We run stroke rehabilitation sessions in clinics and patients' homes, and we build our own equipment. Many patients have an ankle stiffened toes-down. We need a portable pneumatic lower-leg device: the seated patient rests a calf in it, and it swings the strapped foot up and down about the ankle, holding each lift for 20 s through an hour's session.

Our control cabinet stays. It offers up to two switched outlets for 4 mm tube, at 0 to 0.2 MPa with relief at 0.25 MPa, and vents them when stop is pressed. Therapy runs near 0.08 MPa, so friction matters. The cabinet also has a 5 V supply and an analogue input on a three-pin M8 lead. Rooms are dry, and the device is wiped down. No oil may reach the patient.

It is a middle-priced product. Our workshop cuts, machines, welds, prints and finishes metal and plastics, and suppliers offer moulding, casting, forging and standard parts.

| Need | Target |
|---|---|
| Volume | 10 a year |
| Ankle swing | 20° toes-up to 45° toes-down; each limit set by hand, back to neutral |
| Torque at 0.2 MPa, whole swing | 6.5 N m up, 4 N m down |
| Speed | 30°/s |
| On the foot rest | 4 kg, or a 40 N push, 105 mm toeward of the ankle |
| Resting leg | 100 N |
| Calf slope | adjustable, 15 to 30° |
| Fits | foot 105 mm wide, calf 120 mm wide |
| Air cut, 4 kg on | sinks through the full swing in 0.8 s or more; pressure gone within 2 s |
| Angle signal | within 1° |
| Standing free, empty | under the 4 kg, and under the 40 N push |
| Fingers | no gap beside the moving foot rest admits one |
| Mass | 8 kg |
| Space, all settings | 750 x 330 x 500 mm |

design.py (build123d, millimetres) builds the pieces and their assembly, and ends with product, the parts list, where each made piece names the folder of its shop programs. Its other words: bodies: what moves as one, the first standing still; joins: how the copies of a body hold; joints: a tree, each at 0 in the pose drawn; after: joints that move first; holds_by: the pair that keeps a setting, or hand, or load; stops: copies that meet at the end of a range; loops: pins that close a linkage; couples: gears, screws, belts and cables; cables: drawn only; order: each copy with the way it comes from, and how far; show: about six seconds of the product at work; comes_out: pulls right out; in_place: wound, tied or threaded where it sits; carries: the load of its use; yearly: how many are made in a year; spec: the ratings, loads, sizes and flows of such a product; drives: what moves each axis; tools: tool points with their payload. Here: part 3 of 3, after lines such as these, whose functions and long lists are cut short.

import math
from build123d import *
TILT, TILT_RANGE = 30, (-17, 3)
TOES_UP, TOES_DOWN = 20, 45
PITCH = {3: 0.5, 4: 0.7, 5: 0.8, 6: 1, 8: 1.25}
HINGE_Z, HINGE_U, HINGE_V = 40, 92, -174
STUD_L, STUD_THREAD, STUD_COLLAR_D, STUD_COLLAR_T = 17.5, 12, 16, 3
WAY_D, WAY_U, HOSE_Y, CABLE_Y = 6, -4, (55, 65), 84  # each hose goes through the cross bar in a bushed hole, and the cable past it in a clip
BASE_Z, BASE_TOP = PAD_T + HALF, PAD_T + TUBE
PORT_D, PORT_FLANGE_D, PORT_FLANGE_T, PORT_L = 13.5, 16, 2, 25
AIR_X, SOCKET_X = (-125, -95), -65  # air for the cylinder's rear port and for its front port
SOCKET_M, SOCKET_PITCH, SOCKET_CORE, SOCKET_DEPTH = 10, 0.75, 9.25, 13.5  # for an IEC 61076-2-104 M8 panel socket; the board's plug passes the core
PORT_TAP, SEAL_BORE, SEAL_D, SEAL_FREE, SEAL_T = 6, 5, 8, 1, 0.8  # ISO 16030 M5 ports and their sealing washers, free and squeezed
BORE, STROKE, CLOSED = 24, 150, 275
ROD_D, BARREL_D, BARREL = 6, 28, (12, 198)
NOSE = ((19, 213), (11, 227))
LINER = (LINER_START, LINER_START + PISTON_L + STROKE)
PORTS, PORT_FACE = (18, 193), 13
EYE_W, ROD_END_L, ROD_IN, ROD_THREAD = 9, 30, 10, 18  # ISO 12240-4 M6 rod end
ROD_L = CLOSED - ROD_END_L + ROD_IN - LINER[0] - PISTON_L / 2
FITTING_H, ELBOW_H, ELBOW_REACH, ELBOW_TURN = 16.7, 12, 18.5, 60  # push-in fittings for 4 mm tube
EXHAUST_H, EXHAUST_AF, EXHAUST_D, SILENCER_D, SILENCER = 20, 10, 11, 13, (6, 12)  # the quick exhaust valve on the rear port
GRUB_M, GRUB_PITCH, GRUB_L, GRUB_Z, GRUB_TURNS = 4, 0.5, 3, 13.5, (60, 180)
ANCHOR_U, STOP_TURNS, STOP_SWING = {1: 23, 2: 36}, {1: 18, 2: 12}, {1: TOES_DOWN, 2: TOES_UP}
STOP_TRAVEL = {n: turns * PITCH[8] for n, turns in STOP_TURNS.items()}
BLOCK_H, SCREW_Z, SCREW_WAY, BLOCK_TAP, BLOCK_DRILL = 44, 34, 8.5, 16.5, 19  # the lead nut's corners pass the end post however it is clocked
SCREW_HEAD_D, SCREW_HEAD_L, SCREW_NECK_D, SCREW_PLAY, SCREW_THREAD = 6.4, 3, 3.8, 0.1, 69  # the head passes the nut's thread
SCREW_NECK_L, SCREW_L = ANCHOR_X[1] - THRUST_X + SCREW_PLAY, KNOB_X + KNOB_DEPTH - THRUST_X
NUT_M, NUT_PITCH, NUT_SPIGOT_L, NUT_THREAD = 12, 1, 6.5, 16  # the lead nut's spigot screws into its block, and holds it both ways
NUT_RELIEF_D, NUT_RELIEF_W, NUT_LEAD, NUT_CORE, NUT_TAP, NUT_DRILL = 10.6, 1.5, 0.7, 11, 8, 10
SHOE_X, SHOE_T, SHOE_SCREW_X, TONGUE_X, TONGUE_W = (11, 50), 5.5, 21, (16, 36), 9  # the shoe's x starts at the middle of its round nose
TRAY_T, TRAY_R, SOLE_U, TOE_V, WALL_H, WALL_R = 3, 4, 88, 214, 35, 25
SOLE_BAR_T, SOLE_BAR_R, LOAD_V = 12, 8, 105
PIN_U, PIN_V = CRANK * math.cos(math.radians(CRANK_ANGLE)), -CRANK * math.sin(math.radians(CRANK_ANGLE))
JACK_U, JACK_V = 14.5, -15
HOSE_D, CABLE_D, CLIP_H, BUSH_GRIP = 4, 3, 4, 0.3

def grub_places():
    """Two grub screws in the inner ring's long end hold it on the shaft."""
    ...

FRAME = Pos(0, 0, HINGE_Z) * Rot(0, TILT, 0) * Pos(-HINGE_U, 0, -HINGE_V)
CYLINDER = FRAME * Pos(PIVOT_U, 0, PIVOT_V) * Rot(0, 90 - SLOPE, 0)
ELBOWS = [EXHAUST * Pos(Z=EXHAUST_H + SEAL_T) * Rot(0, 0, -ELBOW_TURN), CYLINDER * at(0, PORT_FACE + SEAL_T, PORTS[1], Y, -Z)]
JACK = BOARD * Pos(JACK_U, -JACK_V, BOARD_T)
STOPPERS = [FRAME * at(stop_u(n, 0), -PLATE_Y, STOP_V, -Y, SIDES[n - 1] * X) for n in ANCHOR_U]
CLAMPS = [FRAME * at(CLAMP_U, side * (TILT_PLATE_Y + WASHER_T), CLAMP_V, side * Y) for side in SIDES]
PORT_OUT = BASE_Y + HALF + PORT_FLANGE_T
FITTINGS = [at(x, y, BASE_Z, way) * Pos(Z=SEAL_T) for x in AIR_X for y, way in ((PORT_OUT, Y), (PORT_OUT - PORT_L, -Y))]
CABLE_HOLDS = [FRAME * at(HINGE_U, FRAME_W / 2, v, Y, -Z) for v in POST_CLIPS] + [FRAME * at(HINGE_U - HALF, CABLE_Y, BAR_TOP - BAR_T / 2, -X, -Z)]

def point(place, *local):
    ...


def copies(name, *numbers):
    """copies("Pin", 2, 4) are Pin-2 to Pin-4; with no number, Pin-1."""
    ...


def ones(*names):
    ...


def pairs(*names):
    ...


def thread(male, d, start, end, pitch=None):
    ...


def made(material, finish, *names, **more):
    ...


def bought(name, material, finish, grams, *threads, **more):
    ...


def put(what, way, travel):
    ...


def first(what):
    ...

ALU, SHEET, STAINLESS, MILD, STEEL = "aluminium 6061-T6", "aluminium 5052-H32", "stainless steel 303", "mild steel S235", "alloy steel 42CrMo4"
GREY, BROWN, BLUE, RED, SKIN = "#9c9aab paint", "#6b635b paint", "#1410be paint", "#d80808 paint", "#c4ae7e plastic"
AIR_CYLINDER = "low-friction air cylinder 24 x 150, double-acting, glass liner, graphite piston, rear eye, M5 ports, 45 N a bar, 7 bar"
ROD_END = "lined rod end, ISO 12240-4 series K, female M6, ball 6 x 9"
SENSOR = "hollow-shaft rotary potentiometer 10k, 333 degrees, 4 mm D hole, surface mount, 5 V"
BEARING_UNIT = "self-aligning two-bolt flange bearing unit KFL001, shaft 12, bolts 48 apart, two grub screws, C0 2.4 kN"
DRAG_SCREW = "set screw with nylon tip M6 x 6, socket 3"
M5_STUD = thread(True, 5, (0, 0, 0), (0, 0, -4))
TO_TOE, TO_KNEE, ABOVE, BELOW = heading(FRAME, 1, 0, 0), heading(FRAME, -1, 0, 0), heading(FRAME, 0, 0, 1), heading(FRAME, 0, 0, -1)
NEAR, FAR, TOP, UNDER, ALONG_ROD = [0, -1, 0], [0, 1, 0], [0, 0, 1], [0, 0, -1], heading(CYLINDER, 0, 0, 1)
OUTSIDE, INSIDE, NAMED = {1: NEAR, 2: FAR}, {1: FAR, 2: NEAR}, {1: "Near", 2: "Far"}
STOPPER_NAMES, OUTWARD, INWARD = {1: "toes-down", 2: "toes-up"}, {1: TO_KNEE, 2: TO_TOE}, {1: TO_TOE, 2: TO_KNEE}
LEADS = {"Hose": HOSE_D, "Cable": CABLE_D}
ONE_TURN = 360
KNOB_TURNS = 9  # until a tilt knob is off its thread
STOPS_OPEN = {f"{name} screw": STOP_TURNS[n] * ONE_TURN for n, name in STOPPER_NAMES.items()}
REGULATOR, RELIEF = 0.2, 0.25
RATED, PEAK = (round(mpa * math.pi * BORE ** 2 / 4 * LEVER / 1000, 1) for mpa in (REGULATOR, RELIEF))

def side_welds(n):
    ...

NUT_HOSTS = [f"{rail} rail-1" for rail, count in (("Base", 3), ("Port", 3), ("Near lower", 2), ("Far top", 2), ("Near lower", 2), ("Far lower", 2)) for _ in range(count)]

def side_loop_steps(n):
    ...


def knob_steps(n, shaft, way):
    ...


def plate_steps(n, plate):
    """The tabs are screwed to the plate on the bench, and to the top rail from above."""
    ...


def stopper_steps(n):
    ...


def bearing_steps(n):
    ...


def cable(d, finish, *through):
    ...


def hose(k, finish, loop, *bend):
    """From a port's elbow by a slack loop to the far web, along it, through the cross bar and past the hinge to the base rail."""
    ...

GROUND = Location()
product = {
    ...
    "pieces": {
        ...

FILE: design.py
        **made("acetal (POM)", "black plastic", "Knob", "Eye spacer", "Sensor carrier"),
        **made(STAINLESS, "stainless steel", "Stub shaft", "Sensor shaft", "Pivot pin"),
        **made(STAINLESS, "stainless steel", "Tilt stud", threads=[thread(True, 8, (0, 0, -STUD_L), (0, 0, STUD_THREAD - STUD_L))]),
        **made(STEEL, "nickel", "Stopper screw", threads=[thread(True, 8, (0, 0, SCREW_NECK_L), (0, 0, SCREW_NECK_L + SCREW_THREAD))]),
        **made("brass C360", "nickel", "Lead nut", threads=[thread(False, 8, (0, 0, -NUT_SPIGOT_L), (0, 0, NUT_THREAD - NUT_SPIGOT_L)),
                                                            thread(True, NUT_M, (0, 0, -NUT_SPIGOT_L), (0, 0, -NUT_RELIEF_W), NUT_PITCH)]),
        **made(STEEL, "nickel", "Stop shoe"),
        **made("wear steel 450 HB", BLUE, "Stop cam"),
        **made("FR4", "green plastic", "Sensor board"),
        **made("PA12", "dark grey plastic", "Sensor cover", "Cam guard"),
        "Cylinder barrel": bought(AIR_CYLINDER, "stainless steel 304 and aluminium", RED, 125, *[thread(False, 5, (0, PORT_FACE, z), (0, PORT_FACE - PORT_TAP, z)) for z in PORTS]),
        "Cylinder liner": bought(AIR_CYLINDER, "glass", "clear", 35),
        "Cylinder piston": bought(AIR_CYLINDER, "graphite", "dark grey plastic", 12),
        "Cylinder rod": bought(AIR_CYLINDER, "stainless steel", RED, 50, thread(True, ROD_D, (0, 0, ROD_L - ROD_THREAD), (0, 0, ROD_L))),
        "Rod end": bought(ROD_END, "zinc steel", "zinc steel", 19.6, thread(False, ROD_D, (0, 0, -ROD_END_L), (0, 0, 12 - ROD_END_L))),
        "Rod end ball": bought(ROD_END, "bearing steel", "chrome", 5.4),
        "Air elbow": bought("push-in elbow M5 with meter-in needle throttle, bypass check and lock nut, 4 mm tube, swivelling, 100 l/min back, 10 bar", "brass", "black plastic", 9, M5_STUD),
        "Exhaust valve": bought("quick exhaust valve M5 with exhaust needle throttle, lock nut and sintered silencer, swivelling, for low pressure, 0 to 1.3 mm2, 0.2 to 10 bar", "brass", "nickel", 16.4, M5_STUD,
                                thread(False, 5, (0, 0, EXHAUST_H), (0, 0, EXHAUST_H - PORT_TAP))),
        "Air fitting": bought("push-in pneumatic fitting M5, 4 mm tube, straight, 10 bar", "brass", "nickel", 7.7, M5_STUD),
        "Signal socket": bought("circular connector M8 A, 3 pins, panel, front mount, sold with its lead, 60 V, 3 A", "brass, nickel plated", "nickel", 6.2, thread(True, SOCKET_M, (0, 0, 0), (0, 0, -12), SOCKET_PITCH)),
        "Potentiometer": bought(SENSOR, "PPS-GF40", "black plastic", 0.3),
        "Potentiometer rotor": bought(SENSOR, "PPS-GF40", "white plastic", 0.1),
        "Board socket": bought("JST PH header S3B-PH-K, 3 pins, 2 A", "PA6", "white plastic", 0.2),
        "Board plug": bought("JST PH plug PHR-3, 3 pins, keyed, 2 A", "PA6", "white plastic", 0.2),
        **{f"{name} clip": bought(f"self-adhesive cable clip, {d} mm", "PA6", "black plastic", 0.4) for name, d in LEADS.items()},
        "Hose bush": bought("push-in grommet, 6 mm hole, 4 mm lead, 7.5 long", "rubber", "black rubber", 0.2),
        "Cable bush": bought("slit push-in grommet, 9 mm hole, 3 mm lead, 7 long", "rubber", "black rubber", 0.6),
        "Port seal": bought("sealing washer M5, 5 x 8 x 1, NBR", "rubber NBR", "black rubber", 0.04),
        "Cuff": bought("hook-and-loop strap 25 x 400", "fabric", "black fabric", 8),
        "Hinge bush": bought("flanged plain bush 8 x 10 x 10, flange 15, plastic", "filled pa6 with solid lubricant", "dark grey plastic", 0.55),
        "Hinge pin": bought("hardened dowel pin 8 m6 x 24, steel, ISO 8734", "hardened steel, 60 HRC", "ground steel", 9.47),
        "Stay pin": bought("hardened dowel pin 4 m6 x 30, steel, ISO 8734", "hardened steel, 60 HRC", "ground steel", 2.96),
        "Rivet nut": bought("blind rivet nut M5, countersunk head 9, sheet 1.5-4, steel", "zinc steel", "zinc steel", 1.7, thread(False, 5, (0, 0, -6), (0, 0, -12))),
        "Clamp washer": bought("large or penny washer ISO7093 M8, 24 x 2, zinc steel", "zinc steel", "zinc steel", 6.2),
        "Knob pin": bought("slotted spring pin ISO 8752 3 x 24, heavy duty, 6.32 kN", "spring steel", "oiled spring steel", 0.8, flexible=True),
        "Cam pin": bought("roll pin 4 x 8, slotted, heavy duty", "spring steel", "oiled spring steel", 0.5, flexible=True),
        "Bearing housing": bought(BEARING_UNIT, "zinc", "zinc", 38),
        "Bearing outer ring": bought(BEARING_UNIT, "bearing steel 100Cr6 with rubber seals", "bright steel", 16),
        "Bearing inner ring": bought(BEARING_UNIT, "bearing steel 100Cr6", "bright steel", 13,
                                     *[thread(False, GRUB_M, point(grub, 0, 0, 0), point(grub, 0, 0, -GRUB_L), GRUB_PITCH) for grub in grub_places()]),
        "Bearing grub": bought(BEARING_UNIT, "steel, 45H", "black steel", 0.2, thread(True, GRUB_M, (0, 0, 0), (0, 0, -GRUB_L), GRUB_PITCH)),
        "Drag screw": bought(DRAG_SCREW, "steel, 45H", "black steel", 0.58, thread(True, 6, (0, 0, 1.6), (0, 0, 6))),
        "Drag tip": bought(DRAG_SCREW, "pa66", "white nylon", 0.024),
        "E-clip": {"bought": "DIN6799 5"},
        "Jam nut": {"bought": "ISO4035 M6"},
        **{name: {"bought": size} for size, names in (
            ("ISO4762 M3x10", ["Guard screw"]), ("ISO4762 M3x16", ["Cover screw"]), ("ISO4762 M4x8", ["Rail screw"]), ("ISO4762 M4x10", ["Lug screw"]), ("ISO4762 M4x20", ["Tab screw"]), ("ISO4762 M5x10", ["Housing screw"]),
            ("ISO4762 M5x16", ["Crank screw"]), ("ISO4762 M5x30", ["Bracket screw"]), ("ISO7380 M4x8", ["Shaft screw"]), ("ISO7380 M4x12", ["Hanger screw", "Cam screw"]),
            ("ISO7380 M5x16", ["Plate screw", "Supporter screw"]), ("ISO10642 M4x12", ["Sole screw"]), ("ISO10642 M5x20", ["Anchor screw", "Shoe screw"])) for name in names},
        "Dummy shank": bought("jointed test leg, shank", "foam", SKIN, 120, prop=True),
        "Dummy foot": bought("jointed test leg, foot", "foam", SKIN, 50, prop=True),
    },
    "bodies": {
        "base": ["Base rail-1"],
        "frame": [*ones("Near top rail", "Far top rail", "Near lower rail", "Far lower rail", "Knee cross bar", "Strut cross tube", "Cross bar", "Bracket beam", "Pivot plate", "Sensor plate",
                        "Calf supporter", "Calf pad", "Pivot pin", "E-clip", "Cam guard", "Stay pin", "Sensor carrier", "Sensor board", "Potentiometer", "Board socket", "Board plug",
                        "Sensor cover", "Dummy shank"),
                  *pairs("Knee post", "End post", "Strut", "Hinge eye", "Hinge bush", "Clamp plate", "Web", "Bracket cheek", "Bearing housing", "Bearing outer ring", "Rail screw",
                         "Stopper anchor", "Anchor screw", "Supporter screw", "Guard screw", "Eye spacer"),
                  *copies("Corner", 5, 10), *copies("Rivet nut", 7, 14), *copies("Plate screw", 7, 8), *copies("Cable clip", 1, 3), *copies("Hose clip", 1, 7),
                  *[copy for name in ("Bracket tab", "Bracket screw", "Plate tab", "Tab screw", "Hanger screw", "Housing screw", "Clamp washer", "Cover screw", "Hose bush")
                    for copy in copies(name, 1, 4)]],
        "foot rest": [*ones("Foot tray", "Sole pad", "Heel pad", "Sole bar", "Heel crank", "Stop cam", "Cam pin", "Stub shaft", "Sensor shaft", "Cuff", "Rod end ball", "Potentiometer rotor", "Dummy foot"),
                      *pairs("Crank screw", "Bearing inner ring"), *[copy for name in ("Sole screw", "Cam screw", "Shaft screw", "Bearing grub") for copy in copies(name, 1, 4)],
                      *copies("Eye spacer", 3, 4), "Pivot pin-2", *copies("E-clip", 2, 3)],
        "barrel": [*ones("Cylinder barrel", "Cylinder liner", "Exhaust valve"), *pairs("Air elbow"), *copies("Port seal", 5, 7)],
        "rod": ones("Cylinder rod", "Cylinder piston", "Jam nut", "Rod end"),
        **{f"{NAMED[n].lower()} knob": [f"Tilt stud-{n}", f"Knob-{n}", f"Knob pin-{n}"] for n in (1, 2)},
        **{f"{name} block": [f"{piece}-{n}" for piece in ("Stopper block", "Lead nut", "Stop shoe", "Shoe screw", "Drag screw", "Drag tip")] for n, name in STOPPER_NAMES.items()},
        **{f"{name} knob": [f"Stopper screw-{n}", f"Knob-{n + 2}", f"Knob pin-{n + 2}"] for n, name in STOPPER_NAMES.items()},
    },
    # The lead nuts, at 5 N m, and the screws of the stoppers and of the foot rest are set with medium threadlocker. The bearings' grub screws are tightened last, once the foot rest swings freely.
    "joins": [
        *[[a, b, "weld"] for n in (1, 2) for a, b in side_welds(n)],  # TIG, dressed flush
        *[[f"Rivet nut-{n}", host, "crimp"] for n, host in enumerate(NUT_HOSTS, 1)],
        *[[f"Floor pad-{n}", host, "glue"] for n, host in enumerate(pairs("Corner", "Front foot"), 1)],
        *[[bush, "Port rail-1", "glue"] for bush in pairs("Air bush")],
        *[[a, b, "glue"] for a, b in (ones("Socket bush", "Port rail"), ones("Calf pad", "Calf supporter"), ones("Sole pad", "Foot tray"), ones("Heel pad", "Foot tray"))],
        *[[clip, "Web-2", "glue"] for clip in copies("Hose clip", 1, 7)], *[[clip, "End post-2", "glue"] for clip in pairs("Cable clip")], ["Cable clip-3", "Cross bar-1", "glue"],
        *[[f"Hinge pin-{n}", f"Hinge lug-{n}", "press"] for n in (1, 2)],
        *[[f"Hinge bush-{n}", f"Hinge eye-{n}", "press"] for n in (1, 2)],
        *[[bush, "Cross bar-1", "press"] for bush in copies("Hose bush", 1, 4)], ["Cable bush-1", "Socket bush-1", "press"],
        *[[f"Knob pin-{n}", copy, "press"] for n, shaft in enumerate(pairs("Tilt stud", "Stopper screw"), 1) for copy in (shaft, f"Knob-{n}")],
        *[["Cam pin-1", copy, "press"] for copy in ones("Foot tray", "Stop cam")],
        ["Stay pin-1", "Sensor plate-1", "press"],
        ["Potentiometer rotor-1", "Sensor shaft-1", "glue"],  # a drop of epoxy fills the play of the D, so that the reading follows each reversal
        ["Potentiometer-1", "Sensor board-1", "solder"], ["Board socket-1", "Sensor board-1", "solder"],
        ["Board plug-1", "Board socket-1", "press"],  # held by its contacts and friction lock, and pulled by hand
        ["Cylinder piston-1", "Cylinder rod-1", "crimp"],  # a small ball joint inside the bought cylinder
        ["Cuff-1", "Foot tray-1", "tie"],  # closed on itself by hook and loop
    ],
    "joints": [
        {"name": "tilt", "type": "hinge", "on": "base", "moves": "frame", "at": [0, 0, HINGE_Z], "axis": FAR, "range": list(TILT_RANGE),
         "after": {"near clamp": ONE_TURN, "far clamp": ONE_TURN}, "holds_by": ["Clamp washer-1", "Tilt plate-1"]},
        {"name": "ankle", "type": "hinge", "on": "frame", "moves": "foot rest", "at": point(FRAME, 0, 0, 0), "axis": NEAR, "range": [-TOES_DOWN, TOES_UP], "after": STOPS_OPEN},
        {"name": "cylinder swing", "type": "hinge", "on": "frame", "moves": "barrel", "at": point(CYLINDER, 0, 0, 0), "axis": NEAR},
        {"name": "stroke", "type": "slide", "on": "barrel", "moves": "rod", "at": point(CYLINDER, 0, 0, NOSE[1][1]), "axis": ALONG_ROD},
        *[{"name": f"{NAMED[n].lower()} clamp", "type": "screw", "on": "frame", "moves": f"{NAMED[n].lower()} knob", "at": point(CLAMPS[n - 1], 0, 0, 0), "axis": OUTSIDE[n],
           "pitch": PITCH[8], "range": [0, KNOB_TURNS * ONE_TURN], "comes_out": True} for n in (1, 2)],
        # A turn of a knob sets 2.5 degrees toes-down, or 1.7 toes-up. The thread locks itself under load, and a nylon tip drags on it.
        *[{"name": f"{name} screw", "type": "hinge", "on": "frame", "moves": f"{name} knob", "at": point(STOPPERS[n - 1], 0, 0, SCREW_Z), "axis": INWARD[n],
           "range": [0, STOP_TURNS[n] * ONE_TURN], "holds_by": [f"Drag tip-{n}", f"Stopper screw-{n}"]} for n, name in STOPPER_NAMES.items()],
        *[{"name": f"{name} stopper", "type": "slide", "on": "frame", "moves": f"{name} block", "at": point(STOPPERS[n - 1], SHOE_SCREW_X, 0, 0), "axis": OUTWARD[n],
           "range": [0, STOP_TRAVEL[n]]} for n, name in STOPPER_NAMES.items()],
    ],
    "couples": [{"follows": f"{name} stopper", "drive": f"{name} screw", "ratio": PITCH[8] / ONE_TURN, "between": [f"Lead nut-{n}", f"Stopper screw-{n}"]} for n, name in STOPPER_NAMES.items()],
    "loops": [{"between": ["rod", "foot rest"], "at": point(FRAME, PIN_U, 0, PIN_V), "axis": NEAR}],
    "stops": [
        *[{"joint": "tilt", "at": end, "between": ["Tilt stud-1", "Tilt plate-1"]} for end in TILT_RANGE],
        {"joint": "ankle", "at": -TOES_DOWN, "between": ["Stop cam-1", "Stop shoe-1"]}, {"joint": "ankle", "at": TOES_UP, "between": ["Stop cam-1", "Stop shoe-2"]},
        *[{"joint": f"{name} stopper", "at": 0, "between": [f"Stopper block-{n}", f"Stopper anchor-{n}"]} for n, name in STOPPER_NAMES.items()],
        *[{"joint": f"{name} stopper", "at": STOP_TRAVEL[n], "between": [f"Stop shoe-{n}", "Pivot plate-1"]} for n, name in STOPPER_NAMES.items()],
    ],
    # The cylinder is double-acting: air on the rear port lifts the toes, and air on the front port lowers them.
    # The torque is up to 1.6 times as great further down, and the rod takes a sixteenth off the pull
    # The throttles on both ports meter the air that goes in, and are set to about 0.5 mm and locked: 30 degrees a second at the therapy pressure.
    # Going down, the load runs ahead of the drive: the needle of Exhaust valve-1 meters the air that leaves the rear chamber, and is set to about 0.7 mm and locked.
    "drives": [{"joint": "ankle", "by": ["Cylinder barrel-1", "Cylinder rod-1"], "rated": RATED, "peak": PEAK, "speed": 30}],
    "tools": [{"on": "Foot tray-1", "at": point(FRAME, SOLE_U - TRAY_T, 0, LOAD_V), "payload_kg": 4}],
    "carries": [{"on": ["Calf supporter-1"], "newtons": 100}],
    # The controller stands in a cabinet of its own, and the leads end at the far base rail.
    # In the cabinet: filter, 24 V regulator (0 to 10 V from the I/O board), relief valve, dump valve, 5/3 valve and stop button
    # The 5/3 valve is direct-acting, with two 24 V coils on the I/O board's outputs: it feeds one tube and vents the other, and its springs centre it with both vented.
    # Air for toes-up, 0 to 0.2 MPa: Air fitting-1, Air bush-1, Air fitting-2, blue 4 mm tube, Air elbow-1, Exhaust valve-1, rear port.
    # Air for toes-down, 0 to 0.2 MPa: Air fitting-3, Air bush-2, Air fitting-4, black 4 mm tube, Air elbow-2, front port.
    # The stop button cuts both valves' 24 V, which vents both tubes; Exhaust valve-1 then empties the rear chamber past its needle, and the bypass of Air elbow-2 the front one.
    # Exhaust valve-1 also blows off when a spasm drives the cylinder above the tube's pressure. Vented, or with a tube off, the loaded foot rest sinks onto its stop on the rear chamber's air.
    # 5 V, 0.5 mA, from the I/O board's current-limited output: Signal socket-1 (1 plus, 3 ground, 4 wiper to an analogue input), shielded three-core cable, Board plug-1, Sensor board-1, Potentiometer-1.
    # The cable is made up on the bench. Its plug goes through Socket bush-1, it turns with the socket as that is screwed in, and it is laid into open clips once the frame is hinged.
    "cables": [
        hose(0, "blue plastic", ((-232, 56, -90), (1, 0.4, 0.7)), ((80, 61, -96), (0.5, -0.3, -1))),
        hose(1, "black plastic", ((-172, 52, -100), (0, 1, 0.6)), ((56, 70, -86), (1, 0, 0)), ((82, 69, -104), (0.4, -0.1, -1))),
        cable(CABLE_D, "dark grey rubber",
              ("frame", JACK, (8, 0, 2.4), (1, 0, 0)),
              ("frame", FRAME, (48, 109, JACK_V + 5), (1, 0, 0.2)),
              ("frame", FRAME, (80, 105, JACK_V - 3), (1, -0.2, -0.8)),
              *[("frame", place, (x, 0, CLIP_H), (1, 0, 0)) for place, x in zip(CABLE_HOLDS, (-4, 4))],
              ("frame", FRAME, (80, 99.5, -120), (-0.7, -0.5, -1)),
              *[("frame", CABLE_HOLDS[2], (x, 0, CLIP_H), (1, 0, 0)) for x in (-5, 7)],
              ("base", GROUND, (-24, CABLE_Y - 2, BASE_TOP + 7), (-0.6, -0.2, -0.8)),
              ("base", GROUND, (-48, CABLE_Y - 6, BASE_Z - 1), (-1, 0.2, -0.1)),
              ("base", GROUND, (SOCKET_X, PORT_OUT - PORT_L - 6, BASE_Z), (0, 1, 0)),
              ("base", GROUND, (SOCKET_X, PORT_OUT - 15, BASE_Z), (0, 1, 0))),
    ],
    "order": [
        first("Base end tube-1"), put("Corner-1", NEAR, 20), put("Corner-2", FAR, 20), put(ones("Base rail", "Port rail"), [1, 0, 0], 30),
        {"group": "hinge end", "steps": [first("Hinge tube-1"), put("Corner-3", NEAR, 20), put("Corner-4", FAR, 20),
                                         put(pairs("Front foot"), [1, 0, 0], 20), put(pairs("Foot cap"), [1, 0, 0], 10)]}, put("@hinge end", [1, 0, 0], 30),
        put(copies("Rivet nut", 1, 3), FAR, 20), put(copies("Rivet nut", 4, 6), NEAR, 20), put(copies("Floor pad", 1, 4), UNDER, 10),
        put([*pairs("Air bush"), "Socket bush-1"], FAR, 30), put(["Port seal-1", "Port seal-3"], FAR, 10), put(["Air fitting-1", "Air fitting-3", "Signal socket-1"], FAR, 20),
        put(["Port seal-2", "Port seal-4", "Cable bush-1"], NEAR, 15), put(["Air fitting-2", "Air fitting-4"], NEAR, 20),

        {"group": "frame", "steps": [
            *side_loop_steps(1), put("Knee cross bar-1", FAR, 30), {"group": "far side", "steps": side_loop_steps(2)}, put("@far side", FAR, 30),
            {"group": "hinge bar", "steps": [first("Cross bar-1"), put(pairs("Hinge eye"), BELOW, 20)]}, put("@hinge bar", TO_TOE, 40),
            put("Strut cross tube-1", BELOW, 30), put("Clamp plate-1", NEAR, 20), put("Clamp plate-2", FAR, 20),
            put(copies("Rivet nut", 7, 8), FAR, 20), put(copies("Rivet nut", 9, 10), ABOVE, 20), put(copies("Rivet nut", 11, 14), BELOW, 20),
            put("Hinge bush-1", NEAR, 20), put("Hinge bush-2", FAR, 20), put(copies("Hose clip", 1, 7), NEAR, 20), put(pairs("Cable clip"), FAR, 20), put("Cable clip-3", TO_KNEE, 20),
            put(["Hose bush-1", "Hose bush-3"], ABOVE, 12), put(["Hose bush-2", "Hose bush-4"], BELOW, 12),

            *plate_steps(1, "Pivot plate-1"), put(copies("Plate screw", 7, 8), FAR, 25), *stopper_steps(1), *stopper_steps(2),
            *plate_steps(2, "Sensor plate-1"), put(pairs("Rail screw"), FAR, 30),

            {"group": "foot rest", "steps": [first("Sole bar-1"), put("Heel crank-1", TO_KNEE, 30), put(pairs("Crank screw"), TO_TOE, 25), put("Foot tray-1", TO_KNEE, 30),
                                             put(copies("Sole screw", 1, 4), TO_KNEE, 20), put("Sole pad-1", TO_KNEE, 30), put("Heel pad-1", ABOVE, 20)]},
            put("@foot rest", ABOVE, 170), put("Stop cam-1", BELOW, 100), put("Stub shaft-1", FAR, 40), put("Cam pin-1", FAR, 15), put(copies("Cam screw", 1, 4), NEAR, 30),
            put("Cam guard-1", FAR, 25), put(pairs("Guard screw"), FAR, 15),
            put("Sensor shaft-1", NEAR, 55), put(copies("Shaft screw", 1, 4), FAR, 35), *bearing_steps(1), *bearing_steps(2),

            {"group": "drive", "steps": [
                first("Bracket beam-1"), put("Bracket cheek-1", NEAR, 20), put("Bracket cheek-2", FAR, 20), put(pairs("Bracket tab"), NEAR, 20), put(copies("Bracket tab", 3, 4), FAR, 20),
                {"group": "cylinder", "steps": [first(ones("Cylinder barrel", "Cylinder liner", "Cylinder piston", "Cylinder rod")), put(["Port seal-5", "Port seal-7"], FAR, 10),
                                                put(["Exhaust valve-1", "Air elbow-2"], FAR, 20), put("Port seal-6", FAR, 10), put("Air elbow-1", FAR, 20),
                                                put("Jam nut-1", ALONG_ROD, 20), put(ones("Rod end", "Rod end ball"), ALONG_ROD, 20)]},
                put("@cylinder", ALONG_ROD, 40), put(pairs("Eye spacer"), ABOVE, 25), put("Pivot pin-1", NEAR, 35), put("E-clip-1", TO_KNEE, 8)]},
            put("@drive", TO_KNEE, 430), put(copies("Bracket screw", 1, 4), BELOW, 35), put(copies("Eye spacer", 3, 4), BELOW, 30), put("Pivot pin-2", NEAR, 35), put("E-clip-2", TO_KNEE, 15),

            {"group": "trough", "steps": [first("Calf supporter-1"), put("Calf pad-1", ABOVE, 110)]}, put("@trough", ABOVE, 110), put(pairs("Supporter screw"), ABOVE, 20),
            *[step for n in (1, 2) for step in ({"group": f"lug {n}", "steps": [first(f"Hinge lug-{n}"), put(f"Hinge pin-{n}", INSIDE[n], 20)]}, put(f"@lug {n}", OUTSIDE[n], 25))]]},

        put("@frame", TOP, 40), put(copies("Lug screw", 1, 4), UNDER, 35),
        put("Sensor carrier-1", FAR, 20), put("E-clip-3", TO_TOE, 30),
        {"group": "board", "steps": [first("Sensor board-1"), put(ones("Potentiometer", "Potentiometer rotor"), FAR, 10), put("Board socket-1", FAR, 10)]},
        put("@board", FAR, 20), put("Board plug-1", TO_TOE, 10), put("Sensor cover-1", FAR, 20), put(copies("Cover screw", 1, 4), FAR, 20),
        put(pairs("Tilt plate"), UNDER, 160), put(copies("Plate screw", 1, 3), FAR, 25), put(copies("Plate screw", 4, 6), NEAR, 25), put(["Clamp washer-2", "Clamp washer-4"], TOP, 45),
        *[step for n in (1, 2) for step in (
            put(f"Clamp washer-{2 * n - 1}", OUTSIDE[n], 10), {"group": f"tilt knob {n}", "steps": knob_steps(n, f"Tilt stud-{n}", OUTSIDE[n])}, put(f"@tilt knob {n}", OUTSIDE[n], 30))],
        {"group": "leg", "steps": [first("Dummy foot-1"), put("Dummy shank-1", TO_KNEE, 60)]}, put("@leg", ABOVE, 300), {"put": ["Cuff-1"], "in_place": "threaded"},
    ],
    "show": [
        {"move": STOPS_OPEN, "seconds": 1.2},
        {"move": {"ankle": -TOES_DOWN}, "seconds": 1.5},
        {"move": {"ankle": TOES_UP}, "seconds": 2.2},
        {"move": {"ankle": 0, "near clamp": ONE_TURN, "far clamp": ONE_TURN}, "seconds": 0.7},
        {"move": {"tilt": TILT_RANGE[0]}, "seconds": 0.8},
        {"move": {"tilt": 0}, "seconds": 0.8},
    ],
    "spec": {
        "grams": 7200,
        "volts": 5,
        "flows": [*[{"of": "air", "bar": 10 * RELIEF, "in": point(outer, 0, 0, FITTING_H - 2), "out": point(inner, 0, 0, FITTING_H - 2), "bore": 2} for outer, inner in (FITTINGS[:2], FITTINGS[2:])],
                  {"of": "air", "bar": 10 * RELIEF, "in": point(ELBOWS[0], ELBOW_REACH - 2, 0, ELBOW_H), "out": point(CYLINDER, 0, 0, LINER[0] + 5), "bore": 2},
                  {"of": "air", "bar": 10 * RELIEF, "in": point(ELBOWS[1], ELBOW_REACH - 2, 0, ELBOW_H), "out": point(CYLINDER, 0, (BORE + ROD_D) / 4, LINER[1] - 5), "bore": 1.5}],
        "loads": [{"on": "Foot tray-1", "newtons": 40, "way": TO_TOE, "at": point(FRAME, SOLE_U - TRAY_T, 0, LOAD_V)}],
    },
}
